Builders of network switches need a metal cage that puts six QSFP+ ports in one row on a board, behind the front panel. Each port must guide, latch, ground and cool one pluggable module, with heat sinks on top, and show two status lights at the panel. Technicians swap modules live, from the front and without tools. The cage stays on its board for life and goes on after soldering, without further heat. A conductive gasket joins it to the panel.

This is a middle-priced product, made by a connector-hardware maker. Its strip can't be bent tighter than an inside radius of twice its thickness, nor slotted narrower than 1.2 thicknesses.

Positions are from the cage's front face and the board's top.

| Subject | Target or limit |
|---|---|
| Volume | 50,000 a year |
| Ports | 6, at 19 mm pitch |
| Module (SFF-8436) | 18.35 x 8.5 mm, each ±0.1; latch face to stop 29.9 mm |
| Board | SFF-8436 footprint, plated holes 1.05 mm; edge 5 mm behind the front face |
| LEDs, two a port | 58.6 mm back, 3.1 mm either side of the port's middle, up to 1.5 mm tall |
| Panel light holes | 2.4 mm, directly ahead of the LEDs, 13.55 mm up |
| Overall width, depth | 130, 70 mm at most |
| Height above board, modules in | 17.5 mm at most |
| Mass | 100 g at most |
| Push against the stop | 60 N |
| Pull on a latched module | 125 N |
| Hand force in, out | 60, 30 N at most |
| Heat | 3.5 W a module; sink at most 35 K above air at 2 m/s, front to rear |
| Shielding | lanes of 14 Gb/s; module and panel grounded round each port |
| Air temperature | -55 to 105 °C |

**Design reasoning**

**Six ports in 114 mm**

The pitch settles the layout. Six single cages side by side would put two walls between neighbours. With 0.25 mm strip that leaves 19 - 0.5 = 18.5 mm inside, but the largest module is 18.45 mm wide and a grounding spring on each side adds 0.05 mm: 18.55 mm. So neighbours share one wall. A port is then 18.75 mm wide between walls and 18.65 mm between the springs' roots.

I make the shell from three kinds of stamping: a cover with roof, side walls and rear wall; five dividers; and a floor. Folding the floor in one with the cover would save a joint, but would shut out the dividers, which go in from below. The floor instead snaps on with four windowed tabs over lances in the side walls. It ends 38.3 mm back, to leave the host's connectors free.

A loose divider would steal port width. Its three keys therefore stand in roof slots 0.3 mm wide, the narrowest that our dies punch in 0.25 mm strip, and are laser welded there. Each divider can lean 0.025 mm, so the largest module still has 18.75 - 0.05 - 0.1 - 18.45 = 0.15 mm. Further tabs are folded over the roof, floor and rear wall.

The cage goes on after soldering, so it is pressed in. Its 41 pins are needle eyes, 1.2 mm across for the 1.05 mm holes, with shoulders that set the depth.

**Latches that bend and don't buckle**

A module pushes two tongues aside, then they spring into its pockets. I point their tips rearward, so that a pull loads them end-on and can't cam them open. A divider needs a tongue for each neighbour, and two can't be cut from the same metal, so one sits above the other.

A tongue reaches 0.7 mm into the port. A module that leans on the spring's root pushes it back 0.65 mm. At 7.2 mm long the strain is 3 x 0.65 x 0.25 / (2 x 7.2²) = 0.47%. At 5.5 mm it would be 0.81%. Hard phosphor bronze springs back from about 0.5%; the nickel silver that we stock manages 0.3%. So the cover, floor, dividers and grounding springs are all phosphor bronze, nickel plated after welding so that sheared edges and welds are covered too. The tongue's 0.47% is close to the limit, so the strip's temper has to be fixed, and the tongue's set measured over repeated swaps, before release.

Length costs strength in the other direction. Half of the 125 N pull is 62.5 N on 2.6 x 0.25 mm, or 96 MPa in direct compression. The tongue's tip stands off the wall, which adds bending, and a longer strut buckles sooner. I estimate that a tongue and its wall give way at about 76 N.

The module's stop is a tab 10 mm wide, bent down from the roof. It bends away under load, so the module's top edge carries the push, up to 0.58 mm below the middle of the roof strip. Then 60 x 0.58 / (10 x 0.25² / 6) gives about 330 MPa in bending.

**Grounding**

Fingers cut in the shell's own 0.25 mm strip would be far too stiff for the few tenths of a millimetre beside a module. I weld separate springs of 0.05 mm strip over the front edges: six fingers above, six below and three on each side of a port. The fingers are bent only at a 6 mm radius, so even one pressed flat sees 0.05 / (2 x 6) = 0.42%. On the roof, floor and end walls the spring's other leg flares out to touch the front flange.

The side fingers must stand taller: when the narrowest module is pushed to one side and the dividers lean apart, the gap on the other side is 18.75 + 0.05 - 0.05 - 18.25 = 0.5 mm, and they have to reach past that. The latches begin right behind them, so a thinner strip or another finger shape has to be worked out before release, and it may add to the hand forces. The model still has the side fingers that don't reach far enough.

**The front face**

The gasket needs a flat, stiff land. Lips folded from the shell would be thin and broken at every divider, so I use a separate rim of die-cast zinc, tin plated, 117 x 12.8 x 2 mm. Six separate windows in it won't work: between two of the largest modules there is only 0.55 mm, and a cast web needs 0.6 mm. The rim has one mouth, and the dividers cross it.

That leaves long, slim rails. Heels on the dividers back them every 19 mm against the gasket's push, and a lance in each side wall backs the ends. Small ears on the dividers are folded into recesses in the face, below the gasket land. A sill thickens the lower rail to 3.4 mm. The heels behind it end 4.7 mm back, 0.3 mm ahead of the board.

**Heat across a surface that moves**

A sink fixed to the roof must clear an 8.6 mm module, which leaves 0.2 mm of air above an 8.4 mm one. Over a contact face of 30 x 14 mm that gap costs 0.0002 / (0.026 x 0.00042) = 18 K/W, or 64 K at 3.5 W. So each sink rides. Its boss hangs through a roof window, and a bevel lets a normal module lift it 0.4 mm.

Copper would spread heat better, but six sinks of about 2.1 cm³ would weigh 114 g. In aluminium 6063 they weigh 34 g. I extrude the section across the port, which gives the bevelled boss and the fins in one, then slit the fins into 12 x 6 pins so that air can pass from front to rear. Some 2,300 mm² at an assumed 60 W/m²K gives 3.5 / (60 x 0.0023) = 25 K.

One spring bar across all six sinks would let a tall module ease the load on its neighbours. Each sink gets its own clip of 0.2 mm stainless 301: a frame round the pins, hooked under the roof's front lance and latched at the rear wall. Two fingers press the ends of the base. Their 0.55 mm of preload and 0.4 mm of lift, at an estimated 6 N/mm, give a little under 6 N.

**Light past the sinks**

Light has to travel from behind the cage to holes 13.55 mm up. A pipe over the pins would need 15.75 + 1.7 mm plus a gap, which breaks the 17.5 mm limit. The slitting leaves lanes 2.6 mm wide, so the pipes run inside them, 0.29 mm from the pins at the closest when sink and pipes are centred. They are polycarbonate, since acrylic softens near 105 °C. Both pipes of a port are one moulding, with two barbed pegs in the rear wall and ribs that slide in grooved posts on the flange. The sliding takes up about 0.2 mm of expansion between 20 and 105 °C.

**Putting it together**

1. Weld the grounding springs to cover, dividers and floor.
2. Push the dividers up into the cover and weld their keys; plate this shell and the floor.
3. Snap on the floor, then push on the flange and fold the dividers' tabs and ears.
4. Lay in the sinks, hook and latch the clips, and snap in the light pipes.

The stampings come from progressive dies, which 50,000 cages a year justify: that is already 250,000 dividers and 950,000 grounding springs.

**Check against the brief**

| Target | Verdict |
|---|---|
| 50,000 a year, middle price | tooling suits it; not costed |
| Six ports, 19 mm pitch | met |
| Module fit | met, 0.15 mm left at the widest module |
| Latch face to stop 29.9 mm | met as drawn |
| Board holes and edge | met, 0.3 mm to the edge |
| LEDs and panel holes | positions met, feet 0.25 mm above the LEDs; brightness to be tested |
| Width, depth | met: 117 and 63.2 mm |
| Height | met: 15.75 mm on the largest module |
| Mass | met: about 80 g |
| 60 N push | to be tested |
| 125 N pull | to be tested; estimate 150 N for a pair of tongues |
| Hand forces | to be tested |
| Sink rise 35 K | estimate 25 K, to be tested |
| Shielding | not yet met: a module pushed fully to one side can leave the other side's fingers, and a lifted sink opens a slot in the roof; the rest to be tested |
| -55 to 105 °C | materials suit it; to be tested |

Some weak spots remain. The latch margin is modest, because a stronger, shorter tongue would stay bent. A lifted sink opens a gap of 0.4 mm, or 0.5 mm on the largest module, round a window more than 31 mm long, covered only by the base's overlap. Half a wave at 7 GHz, the fundamental of 14 Gb/s, is 21 mm, so this slot can radiate. It stays open until I have worked out a grounding spring between roof and sink, with bare metal where it touches the anodised base. On the largest module the clip's front bar rises by an estimated 0.61 mm, which uses up the 0.6 mm under the light pipes; they can rise another 0.3 mm in their posts.

design.py (build123d, millimetres) builds the pieces and their assembly, and ends with product, the parts list, where each made piece names the folder of its shop programs. Its other words: bodies: what moves as one, the first standing still; joins: how the copies of a body hold; joints: a tree, each at 0 in the pose drawn; flexible: thin and springy; stops: copies that meet at the end of a range; order: each copy with the way it comes from, and how far; show: about six seconds of the product at work; stands: false if it is held, hung or bolted down; mounted: what a wall, door or bench holds; set: formed after fitting; bends: pressed aside as the other moves; part_of: the larger machine; limbs: a latch, tab or flap that bends as part of its piece; yearly: how many are made in a year; spec: the ratings, loads, sizes and flows of such a product; turn: leaves its place by turning.

FILE: design.py
"""Ganged 1x6 QSFP+ cage with riding heat sinks and twin light pipes.

In each piece but the EMI springs, x runs along the ports from the flange's face, and z = 0 is the top of the host's board.
"""
from math import atan, degrees, radians, tan

from build123d import *


# Ports: QSFP+ cage to SFF-8436, 18.65 x 8.8 between the EMI springs' roots, for modules of 18.35 x 8.5
PORTS, PITCH, PORT_H, MODULE_H, ROOF = 6, 19, 8.9, 8.5, 9.75
T, BEND_R = 0.25, 0.5  # cage strip and inside radius
STRIP, NICKEL_UM = "phosphor bronze", 2
CEILING = ROOF - T
FLOOR = CEILING - PORT_H
MID_Z = FLOOR + PORT_H / 2
SIDE_Y = PORTS * PITCH / 2  # middle of a side wall
PORT_YS = [(i + 0.5) * PITCH - SIDE_Y for i in range(PORTS)]
DIVIDER_YS = [y + PITCH / 2 for y in PORT_YS[:-1]]
FRONT, LATCH_TIP = -0.2, -12.8
STOP_X, STOP_W, STOP_DROP = LATCH_TIP - 29.9, 10, 1.4  # QSFP+ module stop
REAR_IN = STOP_X - 10.4
REAR_OUT = REAR_IN - T
WALL_END = REAR_IN + BEND_R
BAY_X, BAY_Z, FLOOR_END = -41, 1.2, -38.3  # the walls rise and the floor ends round the host's connectors
SLIT, RELIEF, PLAY, HAIR = 0.3, 0.15, 0.2, 0.05

# Latch tongues: in each port a high one on the near side and a low one on the far side
LATCH_END, LATCH_W, LATCH_Z, LATCH_REACH = -13.4, 2.6, 6.3, 0.7
LATCH_ROOT = LATCH_TIP + 7.2
LOW_LATCH_Z = LATCH_Z - LATCH_W - SLIT

# Press-fit pins: SFF-8436 footprint, for plated holes of 1.05; the eye is longer than the part that grips the hole
TAIL, PIN_W, NECK_W, TIP_W, SHOULDER_W = 2.2, 1.2, 0.8, 0.4, 2.4
EYE_W, EYE_L, EYE_Z = 0.6, 1.7, -1
SIDE_PINS = [-12.6, -21.6, -30.6, -39.6, -50.2]
DIVIDER_PINS = [x + 4.5 for x in SIDE_PINS]
REAR_PIN_Y = 7.8

# Floor tabs and rear flaps, whose windows catch on lances in the side walls
LANCE_L, LANCE_RISE, TAB_R = 1.4, 14, 0.4
TAB_XS, TAB_W, TAB_TOP, TAB_CATCH, TAB_LANCE_W = DIVIDER_PINS[1:3], 4, 5.2, 3.7, 1.8
CATCH_W, NOTCH_W, STUB_W = 2.2, 5.4, 1.3
TAB_SET = 1  # degrees of preload that keep a tab on its wall
FLAP_X, FLAP_TOP, FLAP_TIP, FLAP_STEP, FLAP_CATCH, FLAP_LANCE_W = -51.9, 8.9, -48.9, 4.6, -49.7, 1.4
FLAP_Z = (BAY_Z + FLAP_STEP) / 2

# Divider tabs: keys stand in close slots of the roof, the others are folded at assembly
KEY_L, KEY_XS, SLOT_W = 2, [-20, -33, -47], T + HAIR
FOLD_L, ROOF_FOLD_X, FLOOR_FOLD_XS = 1.4, -5.5, SIDE_PINS[0:3:2]
FOLD_SLOT = (-SLOT_W / 2, BEND_R)
FOLD_ROOT = BEND_R + RELIEF  # from the face that a tab is folded onto
EAR_H, HEEL_L, HEEL_TOP = 0.4, 1.3, 11.1

# EMI springs. A finger is bent only at a large radius, so that it springs back even when pressed quite flat
LEAF_T, LEAF_R, LEAF_SET, HEM_SET = 0.05, 6, 1, 5  # strip, radius, and degrees of preload on fingers and hems
LONG_FINGER = dict(count=6, pitch=3, land=1, knee=1.8, crest=5, length=8.5, peak=0.72)
WALL_FINGER = dict(count=3, pitch=2.7, land=0.6, knee=1.3, crest=3.5, length=5.1, peak=0.46)
LONG_HEM, END_HEM = 1.8, 4

# Front flange, and the lances in the side walls that back its ends
FLANGE_W, FLANGE_BOTTOM, FLANGE_TOP, FLANGE_T, FLANGE_R, FLANGE_EDGE = 117, -1, 11.8, 2, 1.2, 0.25
SILL_D, DRAFT, MOUTH_PLAY = 3.4, 1.5, 0.15
MOUTH_W, MOUTH_H = 2 * (SIDE_Y + MOUTH_PLAY) + T, PORT_H + 2 * (T + MOUTH_PLAY)
RECESS_W, RECESS_D, EAR_SLOT, TOP_RECESS_Y, TOP_RECESS_W = 5, 0.6, 1, 5.2, 3.4
POST_Y, POST_W, POST_R, POST_TOP, POST_FRONT = 5.4, 2, 0.4, 14.4, -0.4
BACKING_W, BACKING_RISE = 2.8, 20

# Heat sink
SINK_X, SINK_L, SINK_W, SINK_H = -29.8, 42.6, 18.4, 6.5
BASE_TOP, ROOT_Z = 11.3, 11
FINS, FIN_PITCH, FIN_TIP, FIN_ROOT = 12, 3, 1.4, 1.8
ROW_YS, ROW_W = [1.15, 4.95, 7.25], 1.2
BOSS_Z, BOSS_FRONT, BOSS_REAR, BOSS_W = 8.75, -10, -41, 14
BEVEL_ANGLE, BOSS_CHAMFER = 40, 0.15

# Clip; places of rails, bars and fingers count from the sink's middle
CLIP_T, CLIP_R, CLIP_TOP, CLIP_W = 0.2, 0.8, 12.1, 18.8
CLIP_HALF = SINK_X - REAR_OUT + CLIP_T / 2
RAIL_END, RAIL_IN, RAIL_TOP, CORNER_R = 22, 8.1, 13.4, 0.6
GUSSET_IN, BAR_IN, BAR_SPAN, BAR_R = 19, 21.7, 2.5, 0.9
FINGER_W, FINGER_RUN, FINGER_TIP = 3.4, 1.2, 0.6
FINGER_HEELS, FINGER_SET = {1: 19.2, -1: 18.5}, 0.55  # front and rear place, and preload drawn into the sink
LEG_W, LEG_END = 15.4, 9.95
TOE_W, TOE_X, TOE_SLIT = 4.4, -3.7, 0.4
HOOK_ROOT, HOOK_RAMP, HOOK_L, HOOK_H = -3, 0.6, 2.2, 0.5
HASP_W, HASP_END, HASP_ROOT, HASP_LANCE_W, HASP_RISE = 6.4, 6.3, 8.1, 3.2, 24
HASP_CATCH = HASP_ROOT - (CLIP_T + T) / tan(radians(HASP_RISE)) - T / 2 * tan(radians(HASP_RISE / 2))
LIFT = CLIP_TOP - CLIP_T - BASE_TOP  # from the sink's base up to the rails

# Light pipe
PIPE_Y, PIPE_BACK, PIPE_TIP, PIPE_FOOT, PIPE_TOP = 3.1, -60.37, 2.8, 1.75, 14.4
FOOT_L, FOOT_W, FOOT_DRAFT, ROD_W, TIP_D = 3.6, 2.6, 0.1, 1.7, 1.6
OUTER_R, INNER_R, BLEND = 4, 3.2, 0.4
PIPE_UNDER = CLIP_TOP + 0.6  # room for the clip's front bar to rise
PIPE_Z = (PIPE_UNDER + PIPE_TOP) / 2
TIE_X, TIE_L = -3.8, 1.2
RIB_Y, RIB_H = 5, 0.7
YOKE_X, YOKE_H, ARM_T = -58.5, 2.4, 1.2
BRIDGE_L, GATE_PAD_W = 2.4, 1.6  # the yoke between the pipes
PEG_Y, PEG_Z, PEG_HOLE = 6.9, 7.5, 1.9
PEG_D, BARB_D, BARB_TIP, BARB_L, BARB = 1.1, 1.6, 0.5, 1.1, 0.4


def about(middle, width):
    return middle - width / 2, middle + width / 2


def rectangle_between(us, vs, mode=Mode.ADD):
    with Locations((min(us), min(vs))):
        Rectangle(abs(us[1] - us[0]), abs(vs[1] - vs[0]), align=Align.MIN, mode=mode)


def box_between(xs, ys, zs, mode=Mode.ADD):
    with Locations((min(xs), min(ys), min(zs))):
        Box(abs(xs[1] - xs[0]), abs(ys[1] - ys[0]), abs(zs[1] - zs[0]), align=Align.MIN, mode=mode)


def bent_strip(points, t, radius):
    """Section of a strip whose middle follows the points, with one inside radius, or one for each corner."""
    points = [Vector(p) for p in points]
    inside = [0, *(radius if isinstance(radius, list) else [radius] * (len(points) - 2)), 0]
    normals = [Vector(0, 0, 1).cross(b - a).normalized() for a, b in zip(points, points[1:])]
    left, right = [], []
    for point, r, before, after in zip(points, inside, normals[:1] + normals, normals + normals[-1:]):
        mitre, turn = (before + after) * (t / 2 / (1 + before.dot(after))), before.cross(after).Z
        left.append((point + mitre, r + t if r and turn < 0 else r))
        right.append((point - mitre, r + t if r and turn > 0 else r))
    corners = right + left[::-1]
    with BuildSketch() as section:
        Polygon([point for point, _ in corners], align=None)
        for point, r in corners:
            if r:
                fillet(section.vertices().sort_by_distance(point)[0], r)
    return section.sketch


def press_fit_pin():
    """Needle-eye pin with its shoulder, which seats on the board at the origin."""
    with BuildSketch() as pin:
        Polygon((0, 0), (0, -TAIL), (TIP_W / 2, -TAIL), (PIN_W / 2, -TAIL * 0.7), (PIN_W / 2, -TAIL * 0.3),
                (NECK_W / 2, 0), align=None)
        mirror(about=Plane.YZ)
        fillet(pin.vertices().filter_by(lambda v: abs(v.X) > PIN_W / 2 - HAIR), PIN_W)
        rectangle_between(about(0, SHOULDER_W), (0, BAY_Z))
        with Locations((0, EYE_Z)):
            SlotOverall(EYE_L, EYE_W, rotation=90, mode=Mode.SUBTRACT)
    return pin.sketch


def latch_window(zs):
    """Opening round the tongues at these heights; the slits beside them end round."""
    with BuildSketch() as window:
        rectangle_between((LATCH_END, LATCH_ROOT + HAIR), (min(zs) - LATCH_W / 2 - SLIT, max(zs) + LATCH_W / 2 + SLIT))
        with Locations([(LATCH_ROOT + HAIR, z) for z in zs]), GridLocations(0, LATCH_W + SLIT, 1, 2):
            Circle(SLIT / 2)
    return window.sketch


def latch_tongue():
    """Tongue of a wall at y = 0, bent toward +y; its tip points rearward, so that a pull loads it end-on."""
    with BuildPart() as tongue:
        with BuildSketch():
            add(bent_strip([(LATCH_ROOT + SLIT, 0), (LATCH_ROOT, 0), (LATCH_TIP, LATCH_REACH)], T, BEND_R))
        extrude(amount=LATCH_W / 2, both=True)
    return tongue.part


def folded_tab(width, folded):
    """Tab that rises along +y through a sheet whose far face is y = 0, and is folded onto it toward +x."""
    corner_gain = (BEND_R + T / 2) * (2 - radians(90))
    with BuildPart() as tab:
        with BuildSketch():
            if folded:
                add(bent_strip([(0, -FOLD_ROOT), (0, T / 2), (FOLD_L, T / 2)], T, BEND_R))
            else:
                rectangle_between(about(0, T), (-FOLD_ROOT, T / 2 + FOLD_L - corner_gain))
        extrude(amount=width / 2, both=True)
    return tab.part


def lance(width, path):
    """Tab of a sheet at z = 0, rooted on the x axis; its middle follows the path toward +y."""
    with BuildPart() as tab:
        with BuildSketch(Plane.YZ):
            add(bent_strip([(-SLIT, 0), (0, 0), *path], T, BEND_R))
        extrude(amount=width / 2, both=True)
    return tab.part


def cover_lances():
    """Width, path and root planes of the lances for floor tabs, flaps, the flange, and the clips' hasps and toes."""
    catch, backing, hasp = [[Vector(LANCE_L, 0).rotate(Axis.Z, rise)] for rise in (LANCE_RISE, BACKING_RISE, HASP_RISE)]
    tabs = [Plane((x, s * SIDE_Y, TAB_CATCH - LANCE_L), (-s, 0, 0), (0, s, 0)) for x in TAB_XS for s in (-1, 1)]
    flaps, backings = [[Plane((x - LANCE_L, s * SIDE_Y, z), (0, 0, s), (0, s, 0)) for s in (-1, 1)]
                       for x, z in ((FLAP_CATCH, FLAP_Z), (-FLANGE_T, MID_Z))]
    hasps = [Plane((REAR_IN - T / 2, y, HASP_ROOT), (0, 1, 0), (-1, 0, 0)) for y in PORT_YS]
    hooks = [Plane((HOOK_ROOT, y, ROOF - T / 2), (0, 1, 0), (0, 0, 1)) for y in PORT_YS]
    return [(TAB_LANCE_W, catch, tabs), (FLAP_LANCE_W, catch, flaps), (BACKING_W, backing, backings),
            (HASP_LANCE_W, hasp, hasps), (TOE_W, [Vector(HOOK_RAMP, HOOK_H), Vector(HOOK_L, HOOK_H)], hooks)]


def side_wall(latch_z):
    """The cover's near wall, with its pins, its latch and the notches for the floor's tabs."""
    with BuildPart() as wall:
        with BuildSketch(Plane.XZ.offset(SIDE_Y - T / 2)):
            rectangle_between((WALL_END, FRONT), (BAY_Z, FLAP_TOP))
            rectangle_between((BAY_X, FRONT), (FLOOR - T, FLAP_TOP))
            for x in TAB_XS:
                rectangle_between(about(x, NOTCH_W), (0, FLOOR + BEND_R), Mode.SUBTRACT)
                rectangle_between(about(x, STUB_W), (0, BAY_Z))
            with Locations([(x, 0) for x in SIDE_PINS]):
                add(press_fit_pin())
            add(latch_window([latch_z]), mode=Mode.SUBTRACT)
        extrude(amount=T)
        with Locations((0, -SIDE_Y, latch_z)):
            add(latch_tongue())
    return wall.part


def rear_flap():
    """End of the rear wall, folded forward over the near wall, with a window for its lance."""
    lap = SIDE_Y + T + HAIR / 2
    with BuildPart() as flap:
        with BuildSketch(Plane.XY.offset(BAY_Z)):
            add(bent_strip([(REAR_IN - T / 2, BEND_R - SIDE_Y), (REAR_IN - T / 2, -lap), (FLAP_TIP, -lap)], T, BEND_R))
        extrude(amount=FLAP_TOP - BAY_Z)
        with BuildSketch(Plane.XZ.offset(lap)):
            rectangle_between((FLAP_X, FLAP_TIP), (FLAP_STEP, FLAP_TOP))
            rectangle_between((FLAP_CATCH - LANCE_L - PLAY, FLAP_CATCH), about(FLAP_Z, FLAP_LANCE_W + 2 * PLAY))
        extrude(amount=T, both=True, mode=Mode.SUBTRACT)
        fillet(flap.edges().filter_by(Axis.Y).group_by(Axis.X)[-1], TAB_R)
    return flap.part


def make_cover():
    """Roof, side walls and rear wall in one stamping."""
    roof, rear, stop = ROOF - T / 2, REAR_IN - T / 2, STOP_X - T / 2
    stop_root = STOP_X - 2 * T - BEND_R
    with BuildPart() as cover:
        # Roof, with its bends to the side walls and the rear wall
        with BuildSketch(Plane.YZ.offset(WALL_END)):
            add(bent_strip([(-SIDE_Y, FLAP_TOP), (-SIDE_Y, roof), (SIDE_Y, roof), (SIDE_Y, FLAP_TOP)], T, BEND_R))
        extrude(amount=FRONT - WALL_END)
        with BuildSketch(Plane.XZ):
            add(bent_strip([(WALL_END + T, roof), (rear, roof), (rear, FLAP_TOP)], T, BEND_R))
        extrude(amount=SIDE_Y - T / 2 - BEND_R - SLIT, both=True)

        # A sink's window and a stop tab for each port, and slots for the dividers
        with BuildSketch(Plane.XY.offset(CEILING)):
            with Locations([(0, y) for y in PORT_YS]):
                rectangle_between((BOSS_REAR - PLAY, BOSS_FRONT + PLAY), about(0, BOSS_W + 2 * PLAY))
                rectangle_between((stop_root, BOSS_REAR), about(0, STOP_W + 2 * SLIT))
            with Locations([(0, y) for y in DIVIDER_YS]):
                rectangle_between((-FLANGE_T - HEEL_L - PLAY, FRONT), about(0, SLOT_W))
                rectangle_between(about(ROOF_FOLD_X, KEY_L + 2 * PLAY), FOLD_SLOT)
                with Locations([(x, 0) for x in KEY_XS]):
                    Rectangle(KEY_L + 2 * PLAY, SLOT_W)
        extrude(amount=T, mode=Mode.SUBTRACT)
        with BuildSketch([Plane.XZ.offset(y) for y in PORT_YS]):
            add(bent_strip([(stop_root, roof), (stop, roof), (stop, CEILING - STOP_DROP)], T, BEND_R))
        extrude(amount=STOP_W / 2, both=True)

        # Rear wall: pins, holes for the light pipes' pegs, notches for the dividers
        with BuildSketch(Plane.YZ.offset(REAR_OUT)):
            rectangle_between(about(0, 2 * (SIDE_Y - BEND_R)), (FLOOR - T, FLAP_TOP))
            with Locations([(y + REAR_PIN_Y, 0) for y in PORT_YS]):
                add(press_fit_pin())
            with Locations([(y, PEG_Z) for y in PORT_YS]), GridLocations(2 * PEG_Y, 0, 2, 1):
                Circle(PEG_HOLE / 2, mode=Mode.SUBTRACT)
            with Locations([(y, 0) for y in DIVIDER_YS]):
                rectangle_between(FOLD_SLOT, (0, BAY_Z + KEY_L + PLAY), Mode.SUBTRACT)
        extrude(amount=T)

        add([side_wall(LATCH_Z), rear_flap()])
        add([near.mirror(Plane.XZ) for near in (side_wall(LOW_LATCH_Z), rear_flap())])
        # The lances are slit free all round, for this strip cracks at a sheared root
        for width, path, roots in cover_lances():
            with Locations(roots):
                box_between(about(0, width + 2 * SLIT), (-SLIT, path[-1].X + SLIT + RELIEF), about(0, T), Mode.SUBTRACT)
                add(lance(width, path))
    return cover.part


def make_floor():
    """Floor of all six ports, with four windowed tabs that snap onto the side walls."""
    lap, edge, level = SIDE_Y + T, SIDE_Y - T / 2 - PLAY / 2, FLOOR - T / 2
    tab_root = lap - T / 2 - BEND_R - RELIEF
    with BuildPart() as floor:
        with BuildSketch(Plane.XY.offset(FLOOR - T)):
            rectangle_between((FLOOR_END, FRONT), (-edge, edge))
            with Locations([(x, s * edge) for x in TAB_XS for s in (-1, 1)]):
                Rectangle(TAB_W + 2 * SLIT, 2 * (edge - tab_root), mode=Mode.SUBTRACT)
            # Slots for the dividers' ears, pins and tabs
            with Locations([(0, y) for y in DIVIDER_YS]):
                rectangle_between((-SILL_D - HEEL_L - PLAY, FRONT), about(0, SLOT_W), Mode.SUBTRACT)
                for x in DIVIDER_PINS[:-1]:
                    rectangle_between(about(x, SHOULDER_W + 2 * PLAY), about(0, SLOT_W), Mode.SUBTRACT)
                for x in FLOOR_FOLD_XS:
                    rectangle_between(about(x, KEY_L + 2 * PLAY), FOLD_SLOT, Mode.SUBTRACT)
        extrude(amount=T)
        for s in (-1, 1):
            with BuildSketch([Plane.YZ.offset(x) for x in TAB_XS]):
                add(bent_strip([(s * tab_root, level), (s * lap, level), (s * lap, TAB_TOP)], T, BEND_R))
            extrude(amount=TAB_W / 2, both=True)
            for x in TAB_XS:
                box_between(about(x, CATCH_W), (s * tab_root, s * (lap + T)), (0, TAB_CATCH), Mode.SUBTRACT)
        fillet(floor.edges().filter_by(Axis.Y).group_by(Axis.Z)[-1], TAB_R)
    return floor.part


def make_divider(folded=True):
    """Wall between two ports, with a latch tongue for each of them."""
    ear_zs = about(MID_Z, MOUTH_H + EAR_H)
    # Tabs folded on the roof, under the floor and behind the rear wall
    tabs = [Plane((ROOF_FOLD_X, 0, ROOF), (0, 1, 0), (1, 0, 0)), Plane((REAR_OUT, 0, BAY_Z + KEY_L / 2), (0, 1, 0), (0, 0, 1)),
            *[Plane((x, 0, FLOOR - T), (0, 1, 0), (-1, 0, 0)) for x in FLOOR_FOLD_XS]]
    with BuildPart() as divider:
        with BuildSketch(Plane.XZ):
            rectangle_between((REAR_IN, FRONT), (BAY_Z, CEILING))
            rectangle_between((BAY_X, FRONT), (FLOOR, CEILING))
            with Locations([(x, 0) for x in DIVIDER_PINS]):
                add(press_fit_pin())
            for x in KEY_XS:
                rectangle_between(about(x, KEY_L), (CEILING, ROOF))
            # Heels behind the flange's top rail and sill take the gasket's push; ears reach through it
            rectangle_between((-FLANGE_T - HEEL_L, -FLANGE_T), (CEILING, HEEL_TOP))
            rectangle_between((-SILL_D - HEEL_L, -SILL_D), (FLANGE_BOTTOM, FLOOR))
            rectangle_between((-SILL_D, -FLANGE_T), (ear_zs[0] - EAR_H / 2, FLOOR))
            for z in ear_zs:
                rectangle_between((-FLANGE_T, -RECESS_D - FOLD_ROOT), about(z, EAR_H))
            # The rear corner clears the cover's bend; one window holds both tongues
            rectangle_between((REAR_IN, WALL_END), (CEILING - BEND_R, CEILING), Mode.SUBTRACT)
            add(latch_window([LOW_LATCH_Z, LATCH_Z]), mode=Mode.SUBTRACT)
        extrude(amount=T / 2, both=True)
        with Locations(Location((0, 0, LATCH_Z)), Location((0, 0, LOW_LATCH_Z), (180, 0, 0))):
            add(latch_tongue())
        with Locations(tabs):
            box_between(about(0, T), (-FOLD_ROOT, 0), about(0, KEY_L + 2 * SLIT), Mode.SUBTRACT)
            add(folded_tab(KEY_L, folded))
        with Locations([Plane((-RECESS_D, 0, z), (0, 1, 0), (0, 0, -1)) for z in ear_zs]):
            add(folded_tab(EAR_H, folded))
    return divider.part


def emi_spring(count, pitch, land, knee, crest, length, peak, hem=None, notch=None):
    """Strip folded round a wall's front edge on the y axis: fingers on both sides, or a hem that flares to the flange.

    From a flat land for the welds, a finger heads up from its knee to the peak over its crest, and down to the wall."""
    h = (T + LEAF_T) / 2
    finger = [(-length, h), (-crest, h + peak), (-knee, h), (h, h)]
    flare = (MOUTH_PLAY - LEAF_T) / (h + FLANGE_T + FRONT)
    radii = [LEAF_R, LEAF_R, 2 * LEAF_T]
    with BuildPart() as spring:
        with BuildSketch(Plane.XZ):
            if hem:
                add(bent_strip(finger + [(h, -h), (-hem, -h - flare * (h + hem))], LEAF_T, radii + radii[-1:]))
            else:
                add(bent_strip(finger + [(x, -z) for x, z in reversed(finger)], LEAF_T, radii + radii[::-1]))
        extrude(amount=(count * pitch - SLIT) / 2, both=True)
        with BuildSketch(), GridLocations(0, pitch, 1, count - 1):
            rectangle_between((-length - SLIT, -land), about(0, SLIT))
        extrude(amount=2 * peak, both=not hem, mode=Mode.SUBTRACT)
        if notch:
            box_between((-hem - SLIT, SLIT - FLANGE_T - FRONT), about(0, notch), (-1, 0), Mode.SUBTRACT)
    return spring.part


def make_long_spring():
    return emi_spring(**LONG_FINGER, hem=LONG_HEM)


def make_end_spring():
    return emi_spring(**WALL_FINGER, hem=END_HEM, notch=BACKING_W + 2 * SLIT)


def make_divider_spring():
    return emi_spring(**WALL_FINGER)

def make_flange():
    """Die-cast rim that carries the host's gasket, with two grooved posts for each light pipe."""
    back = Plane.YZ.offset(-FLANGE_T)
    ear_span = MOUTH_H + 2 * (EAR_H + HAIR)
    with BuildPart() as flange:
        with BuildSketch(back), Locations((0, (FLANGE_BOTTOM + FLANGE_TOP) / 2)):
            RectangleRounded(FLANGE_W, FLANGE_TOP - FLANGE_BOTTOM, FLANGE_R)
        extrude(amount=FLANGE_T, taper=DRAFT)
        fillet(flange.faces().sort_by(Axis.X)[-1].edges(), FLANGE_EDGE)
        # Unbroken sill under the floor, ahead of the board's edge
        with BuildSketch(back):
            rectangle_between(about(0, FLANGE_W - 2 * FLANGE_R), (FLANGE_BOTTOM, MID_Z - MOUTH_H / 2))
        extrude(amount=FLANGE_T - SILL_D, taper=DRAFT)
        # Posts, and their grooves
        with BuildSketch(back), Locations([(y, (ROOF + POST_TOP) / 2) for y in PORT_YS]), GridLocations(2 * POST_Y, 0, 2, 1):
            RectangleRounded(POST_W, POST_TOP - ROOF, POST_R)
        extrude(amount=FLANGE_T + POST_FRONT, taper=DRAFT)
        with BuildSketch(back), Locations([(y, PIPE_UNDER) for y in PORT_YS]):
            rectangle_between(about(0, 2 * (RIB_Y + PLAY)), (0, RIB_H + SLIT))
        extrude(amount=FLANGE_T, taper=-DRAFT, mode=Mode.SUBTRACT)
        # Mouth; at each divider a groove and a recess for its ears; two more recesses in the top rail
        with BuildSketch(back), Locations((0, MID_Z)):
            RectangleRounded(MOUTH_W, MOUTH_H, SLIT)
        extrude(amount=FLANGE_T, taper=-DRAFT, mode=Mode.SUBTRACT)
        with Locations([(0, y, MID_Z) for y in DIVIDER_YS]):
            box_between((-SILL_D, 0), about(0, EAR_SLOT), about(0, ear_span), Mode.SUBTRACT)
            box_between((-RECESS_D, 0), about(0, RECESS_W), about(0, ear_span), Mode.SUBTRACT)
        with Locations([(0, s * TOP_RECESS_Y, MID_Z) for s in (-1, 1)]):
            box_between((-RECESS_D, 0), about(0, TOP_RECESS_W), (0, ear_span / 2), Mode.SUBTRACT)
    return flange.part


def sink_profile(stock=0):
    """Section of the extrusion, which runs across the port: base, bevelled boss, and fins with round tips and roots."""
    top, sole = BOSS_Z + SINK_H, BOSS_Z - stock
    bevel = (CEILING - sole) / tan(radians(BEVEL_ANGLE))
    root_r = (FIN_PITCH - FIN_ROOT) / 2
    flank = [(FIN_ROOT / 2, ROOT_Z), (FIN_ROOT / 2, ROOT_Z + root_r), (FIN_TIP / 2, top - FIN_TIP / 2)]
    with BuildSketch() as fin:
        with BuildLine():
            sides = Polyline([(-x, z) for x, z in reversed(flank)] + flank)
            ThreePointArc(sides @ 0, (0, top), sides @ 1)
        make_face()
    with BuildSketch() as profile:
        rectangle_between(about(SINK_X, SINK_L), (ROOF, BASE_TOP))
        Polygon((BOSS_REAR, ROOF), (BOSS_REAR, BOSS_Z + BOSS_CHAMFER), (BOSS_REAR + BOSS_CHAMFER + stock, sole),
                (BOSS_FRONT - bevel, sole), (BOSS_FRONT, CEILING), (BOSS_FRONT, ROOF), align=None)
        with Locations((SINK_X, 0)), GridLocations(FIN_PITCH, 0, FINS, 1):
            add(fin.sketch)
        rectangle_between(about(SINK_X, (FINS - 1) * FIN_PITCH), (BASE_TOP, ROOT_Z + root_r))
        with Locations((SINK_X, ROOT_Z + root_r)), GridLocations(FIN_PITCH, 0, FINS - 1, 1):
            Circle(root_r, mode=Mode.SUBTRACT)
    return profile.sketch


def make_heat_sink():
    """The extrusion, with its fins slit into six rows of pins and its boss narrowed to the roof's window."""
    with BuildPart() as sink:
        with BuildSketch(Plane.XZ):
            add(sink_profile())
        extrude(amount=SINK_W / 2, both=True)
        with BuildSketch(Plane.YZ):
            rectangle_between(about(0, SINK_W), (ROOF, BASE_TOP))
            rectangle_between(about(0, BOSS_W), (BOSS_Z, ROOF))
            for y in ROW_YS:
                rectangle_between(about(y, ROW_W), (ROOF, BOSS_Z + SINK_H))
            mirror(about=Plane.YZ)
        extrude(amount=REAR_OUT, mode=Mode.INTERSECT)
    return sink.part


def make_clip():
    """Spring frame round the sink's pins, with a toe in front and a hasp behind. Each end bar is a torsion spring
    for the finger at its middle; gussets lead the twist into the turned-up rails."""
    deck, toe = CLIP_TOP - CLIP_T / 2, ROOF + HOOK_H - T - CLIP_T / 2
    front, rear, rail = SINK_X + CLIP_HALF, SINK_X - CLIP_HALF, (CLIP_W - CLIP_T) / 2
    knee = toe + CLIP_T / 2 + CLIP_R + HAIR
    with BuildPart() as clip:
        with BuildSketch(Plane.XZ):
            add(bent_strip([(TOE_X, toe), (front, toe), (front, deck), (rear, deck), (rear, HASP_END)], CLIP_T, CLIP_R))
        extrude(amount=LEG_W / 2, both=True)
        with BuildSketch(Plane.YZ.offset(SINK_X)):
            add(bent_strip([(-rail, RAIL_TOP), (-rail, deck), (rail, deck), (rail, RAIL_TOP)], CLIP_T, CLIP_R))
        extrude(amount=RAIL_END, both=True)
        fillet(clip.edges().filter_by(Axis.Z).filter_by_position(Axis.Z, deck - HAIR, deck + HAIR), CORNER_R)
        with BuildSketch(Plane.XY.offset(deck)), Locations((SINK_X, 0)):
            RectangleRounded(2 * GUSSET_IN, 2 * RAIL_IN, CORNER_R)
            Rectangle(2 * (BAR_IN - BAR_R), FINGER_W + BAR_SPAN)
            with GridLocations(0, FINGER_W + BAR_SPAN, 1, 2):
                RectangleRounded(2 * BAR_IN, BAR_SPAN, BAR_R)
        extrude(amount=CLIP_T, both=True, mode=Mode.SUBTRACT)
        # Fingers, whose heels press the ends of the sink's base
        heel = BASE_TOP + CLIP_T / 2 - FINGER_SET - HAIR
        for end, at in FINGER_HEELS.items():
            finger = [(BAR_IN - BAR_R, deck), (at + FINGER_RUN, deck), (at, heel), (at - FINGER_TIP, heel + HAIR)]
            with BuildSketch(Plane.XZ):
                add(bent_strip([(SINK_X + end * u, z) for u, z in finger], CLIP_T, CLIP_R))
            extrude(amount=FINGER_W / 2, both=True)
        # The front leg runs straight down beside the toe, past round-ended reliefs; the rear one narrows to the hasp
        for s in (-1, 1):
            box_between((front - CLIP_T, TOE_X), (s * TOE_W / 2, s * LEG_W), (0, knee), Mode.SUBTRACT)
            box_between(about(front, CLIP_T), (s * (TOE_W / 2 + TOE_SLIT), s * LEG_W / 2), (LEG_END, knee))
            box_between(about(rear, T), (s * HASP_W / 2, s * LEG_W), (0, ROOF), Mode.SUBTRACT)
        with BuildSketch(Plane.YZ.offset(front)), Locations((0, knee)), GridLocations(TOE_W + TOE_SLIT, 0, 2, 1):
            Circle(TOE_SLIT / 2)
        extrude(amount=CLIP_T / 2, both=True, mode=Mode.SUBTRACT)
        # The lower edge of the hasp's window wedges behind the rear wall's lance
        box_between(about(rear, T), about(0, HASP_LANCE_W + 2 * SLIT), (HASP_CATCH, HASP_ROOT + 2 * SLIT), Mode.SUBTRACT)
    return clip.part


def pipe_underside():
    """Corners of a pipe's underside, from the yoke to the flange."""
    return [(PIPE_BACK + FOOT_L, PEG_Z), (PIPE_BACK + FOOT_L + FOOT_DRAFT, PIPE_UNDER), (POST_FRONT, PIPE_UNDER)]


def make_light_pipe():
    """Two pipes, tied in front, on a yoke whose barbed pegs snap into the rear wall."""
    arm_y = PEG_Y + (PEG_HOLE - PEG_D) / 2 - HAIR
    flank = [(FOOT_W / 2 - FOOT_DRAFT, PIPE_FOOT), (FOOT_W / 2, PEG_Z), (ROD_W / 2, PIPE_TOP)]
    with BuildPart() as pipe:
        # One pipe: its side outline, its drafted flanks and its round tip
        with BuildSketch(Plane.XZ):
            with BuildLine():
                back = FilletPolyline((PIPE_BACK, PEG_Z), (PIPE_BACK + FOOT_DRAFT, PIPE_TOP), (POST_FRONT, PIPE_TOP),
                                      radius=OUTER_R)
                under = FilletPolyline(pipe_underside(), radius=INNER_R)
                Line(back @ 1, under @ 1)
                Polyline(back @ 0, (PIPE_BACK + FOOT_DRAFT, PIPE_FOOT), (PIPE_BACK + FOOT_L - FOOT_DRAFT, PIPE_FOOT), under @ 0)
            make_face()
        extrude(amount=2 * PIPE_Y, both=True)
        with BuildSketch(Plane.YZ), Locations((PIPE_Y, 0)):
            Polygon(flank + [(-y, z) for y, z in reversed(flank)], align=None)
        extrude(amount=PIPE_BACK, mode=Mode.INTERSECT)
        with BuildSketch(Plane.YZ.offset(POST_FRONT)), Locations((PIPE_Y, PIPE_Z)):
            Circle(TIP_D / 2)
        extrude(amount=PIPE_TIP - POST_FRONT)
        # Tie, and the rib that slides into the flange's post
        box_between(about(TIE_X, TIE_L), (0, RIB_Y), (PIPE_UNDER, PIPE_TOP - BLEND))
        box_between((TIE_X, POST_FRONT), (PIPE_Y, RIB_Y), (PIPE_UNDER, PIPE_UNDER + RIB_H))
        # Yoke, arm and peg; the arm is pinched inward for the barb to pass
        with BuildSketch(Plane.XY.offset(PEG_Z)) as yoke:
            rectangle_between((YOKE_X, YOKE_X + ARM_T), (0, arm_y))
            rectangle_between((YOKE_X, REAR_OUT), about(arm_y, ARM_T))
            fillet(yoke.vertices().filter_by(lambda v: v.Y > 0 and v.X < REAR_OUT - ARM_T), BLEND)
            # Between the pipes a thick bridge, with a pad for the gate, feeds both alike
            rectangle_between(about(YOKE_X + ARM_T / 2 - BLEND, BRIDGE_L), (0, PIPE_Y))
            rectangle_between((PIPE_BACK, YOKE_X), (0, GATE_PAD_W / 2))
        extrude(amount=YOKE_H / 2, both=True)
        with BuildSketch(Plane.YZ.offset(REAR_OUT)), Locations((arm_y, PEG_Z)):
            Circle(PEG_D / 2)
        extrude(amount=T + PLAY)
        with Locations(Plane.YZ.offset(REAR_IN + PLAY)), Locations((PEG_Y + BARB + (PEG_HOLE - BARB_D) / 2, PEG_Z)):
            Cone(BARB_D / 2, BARB_TIP / 2, BARB_L, align=(Align.CENTER, Align.CENTER, Align.MIN))
        mirror(about=Plane.XZ)
    return pipe.part


if __name__ == "__main__":
    cover, floor, divider, flange = make_cover(), make_floor(), make_divider(), make_flange()
    long_spring, end_spring, divider_spring = make_long_spring(), make_end_spring(), make_divider_spring()
    heat_sink, clip, light_pipe = make_heat_sink(), make_clip(), make_light_pipe()
    assembly = Compound(children=[
        Location((0, 0, TAIL)) * cover,  # Cover-1
        Location((0, 0, TAIL)) * floor,  # Floor-1
        *[Location((0, y, TAIL)) * divider for y in DIVIDER_YS],  # Divider
        Location((0, 0, TAIL)) * flange,  # Front flange-1
        *[Location((FRONT, y, TAIL + ROOF - T / 2), (180, 0, 0)) * long_spring for y in PORT_YS],  # Long EMI spring
        *[Location((FRONT, y, TAIL + FLOOR - T / 2)) * long_spring for y in PORT_YS],  # Long EMI spring
        *[Location((FRONT, s * SIDE_Y, TAIL + MID_Z), (s * 90, 0, 0)) * end_spring for s in (-1, 1)],  # End EMI spring
        *[Location((FRONT, y, TAIL + MID_Z), (90, 0, 0)) * divider_spring for y in DIVIDER_YS],  # Divider EMI spring
        *[Location((0, y, TAIL)) * heat_sink for y in PORT_YS],  # Heat sink
        *[Location((0, y, TAIL)) * clip for y in PORT_YS],  # Clip
        *[Location((0, y, TAIL)) * light_pipe for y in PORT_YS],  # Light pipe
    ])

PORT_NS, DIVIDER_NS = range(1, PORTS + 1), range(1, PORTS)
LATCH_ANGLE = degrees(atan(LATCH_REACH / (LATCH_ROOT - LATCH_TIP)))
WORKING_LIFT = FLOOR + LEAF_T + MODULE_H - BOSS_Z  # the sink presses its module down on the floor's fingers


def latch_limb(name, copy, wall_y, z, side):
    """A tongue that stands toward side * y, and that a module presses back into its wall."""
    y = wall_y if copy == "Cover-1" else 0
    return {"name": name, "of": copy, "at": [LATCH_ROOT, wall_y, TAIL + z], "axis": [0, 0, side], "range": [0, LATCH_ANGLE],
            "box": [[LATCH_TIP - T, y - LATCH_REACH - T, z - LATCH_W / 2 - HAIR],
                    [LATCH_ROOT, y + LATCH_REACH + T, z + LATCH_W / 2 + HAIR]]}


LATCHES = [latch_limb("near latch 1", "Cover-1", -SIDE_Y, LATCH_Z, 1),
           *[latch_limb(f"near latch {n + 1}", f"Divider-{n}", y, LATCH_Z, 1) for n, y in enumerate(DIVIDER_YS, 1)],
           *[latch_limb(f"far latch {n}", f"Divider-{n}", y, LOW_LATCH_Z, -1) for n, y in enumerate(DIVIDER_YS, 1)],
           latch_limb(f"far latch {PORTS}", "Cover-1", SIDE_Y, LOW_LATCH_Z, -1)]
UNLATCH, LATCH = [{"move": {latch["name"]: angle for latch in LATCHES}, "seconds": 1} for angle in (LATCH_ANGLE, 0)]
RAISE, LOWER = [{"move": {f"lift {n}": lift for n in PORT_NS}, "seconds": 1} for lift in (WORKING_LIFT, 0)]
FROM_FRONT = {"from": [1, 0, 0], "travel": 10}
PLATED_STRIP = {"material": STRIP, "finish": "nickel"}

product = {
    "name": "Ganged 1x6 QSFP+ cage with heat sinks and light pipes",
    "yearly": 50000,
    "pieces": {
        "Cover": {"folder": "cover", **PLATED_STRIP},
        "Floor": {"folder": "floor", **PLATED_STRIP},
        "Divider": {"folder": "divider", **PLATED_STRIP, "set": True},
        "Front flange": {"folder": "flange", "material": "zinc", "finish": "tin"},
        "Long EMI spring": {"folder": "long_spring", **PLATED_STRIP, "flexible": True},
        "End EMI spring": {"folder": "end_spring", **PLATED_STRIP, "flexible": True},
        "Divider EMI spring": {"folder": "divider_spring", **PLATED_STRIP, "flexible": True},
        "Heat sink": {"folder": "heat_sink", "material": "aluminium 6063-T6", "finish": "#85837f anodised aluminium"},
        "Clip": {"folder": "clip", "material": "stainless spring steel 301", "finish": "stainless steel", "flexible": True},
        "Light pipe": {"folder": "light_pipe", "material": "PC", "finish": "clear"},
    },
    "bodies": {"cage": ["Cover-1"], **{f"sink {n}": [f"Heat sink-{n}"] for n in PORT_NS}},
    "joins": [
        ["Floor-1", "Cover-1", "snap"],
        # The dividers' tabs and ears are folded over, not upset, and only once the flange is on
        *[[f"Divider-{n}", other, "stake"] for n in DIVIDER_NS for other in ("Cover-1", "Floor-1", "Front flange-1")],
        *[[f"{piece}-{n}", "Cover-1", "snap"] for piece in ("Clip", "Light pipe") for n in PORT_NS],
        # Laser spot welds: the dividers' keys in the roof, and through the land at the fingers' roots
        *[[f"Divider-{n}", "Cover-1", "weld"] for n in DIVIDER_NS],
        *[[f"Long EMI spring-{n}", "Cover-1", "weld"] for n in PORT_NS],
        *[[f"Long EMI spring-{PORTS + n}", "Floor-1", "weld"] for n in PORT_NS],
        *[[f"End EMI spring-{n}", "Cover-1", "weld"] for n in (1, 2)],
        *[[f"Divider EMI spring-{n}", f"Divider-{n}", "weld"] for n in DIVIDER_NS],
    ],
    # A sink also tilts onto its module, and has 0.2 of play in its window
    "joints": [{"name": f"lift {n}", "type": "slide", "on": "cage", "moves": f"sink {n}", "at": [SINK_X, y, TAIL + ROOF],
                "axis": [0, 0, 1], "range": [0, LIFT]} for n, y in enumerate(PORT_YS, 1)],
    # Upward only the clip's spring holds a sink: the largest module lifts it 0.5, and the rails bow away
    "stops": [{"joint": f"lift {n}", "at": at, "between": [f"Heat sink-{n}", other]}
              for n in PORT_NS for at, other in ((0, "Cover-1"), (LIFT, f"Clip-{n}"))],
    "bends": [[f"Clip-{n}", f"Heat sink-{n}"] for n in PORT_NS],
    "limbs": LATCHES,
    "order": [
        {"put": ["Cover-1"]},
        {"put": [f"Long EMI spring-{n}" for n in PORT_NS], **FROM_FRONT},
        {"put": ["End EMI spring-1", "End EMI spring-2"], **FROM_FRONT},
        *[{"group": f"divider {n}", "steps": [{"put": [f"Divider-{n}"]}, {"put": [f"Divider EMI spring-{n}"], **FROM_FRONT}]}
          for n in DIVIDER_NS],
        *[{"put": [f"@divider {n}"], "from": [0, 0, -1], "travel": 16} for n in DIVIDER_NS],
        {"group": "floor", "steps": [{"put": ["Floor-1"]},
                                     {"put": [f"Long EMI spring-{PORTS + n}" for n in PORT_NS], **FROM_FRONT}]},
        {"put": ["@floor"], "from": [0, 0, -1], "travel": 10},
        {"put": ["Front flange-1"], **FROM_FRONT},
        {"put": [f"Heat sink-{n}" for n in PORT_NS], "from": [0, 0, 1], "travel": 10},
        # A clip's toe goes under its hook, then its rear swings down until the hasp snaps
        *[{"put": [f"Clip-{n}"], "turn": {"at": [HOOK_ROOT - HOOK_L, y, TAIL + ROOF], "axis": [0, 1, 0], "angle": 10},
           "path": [[-1.6, 0, 0], [0, 0, 12]]} for n, y in enumerate(PORT_YS, 1)],
        {"put": [f"Light pipe-{n}" for n in PORT_NS], "path": [[-2.5, 0, 0], [0, 0, 16]]},
    ],
    "show": [UNLATCH, RAISE, LATCH, UNLATCH, LOWER, LATCH],
    "stands": False, "mounted": ["Cover-1", *[f"Divider-{n}" for n in DIVIDER_NS]], "part_of": "network switch",
    "spec": {"size": [PIPE_TIP - PIPE_BACK, FLANGE_W, TAIL + BOSS_Z + SINK_H], "grams": 80,
             "mates": [["Cover-1", "QSFP cage"]],
             "air": {"in": [1, 0, 0], "watts": 21, "rise": 15, "m_s": 2},
             # A module is pushed home with 60 N, and its two latches hold 125 N
             "loads": [{"on": "Cover-1", "newtons": 60, "way": [-1, 0, 0],
                        "at": [STOP_X, PORT_YS[0], TAIL + CEILING - STOP_DROP / 2]},
                       {"on": "Cover-1", "newtons": 125 / 2, "way": [1, 0, 0],
                        "at": [LATCH_TIP, LATCH_REACH - SIDE_Y, TAIL + LATCH_Z]}]},
}
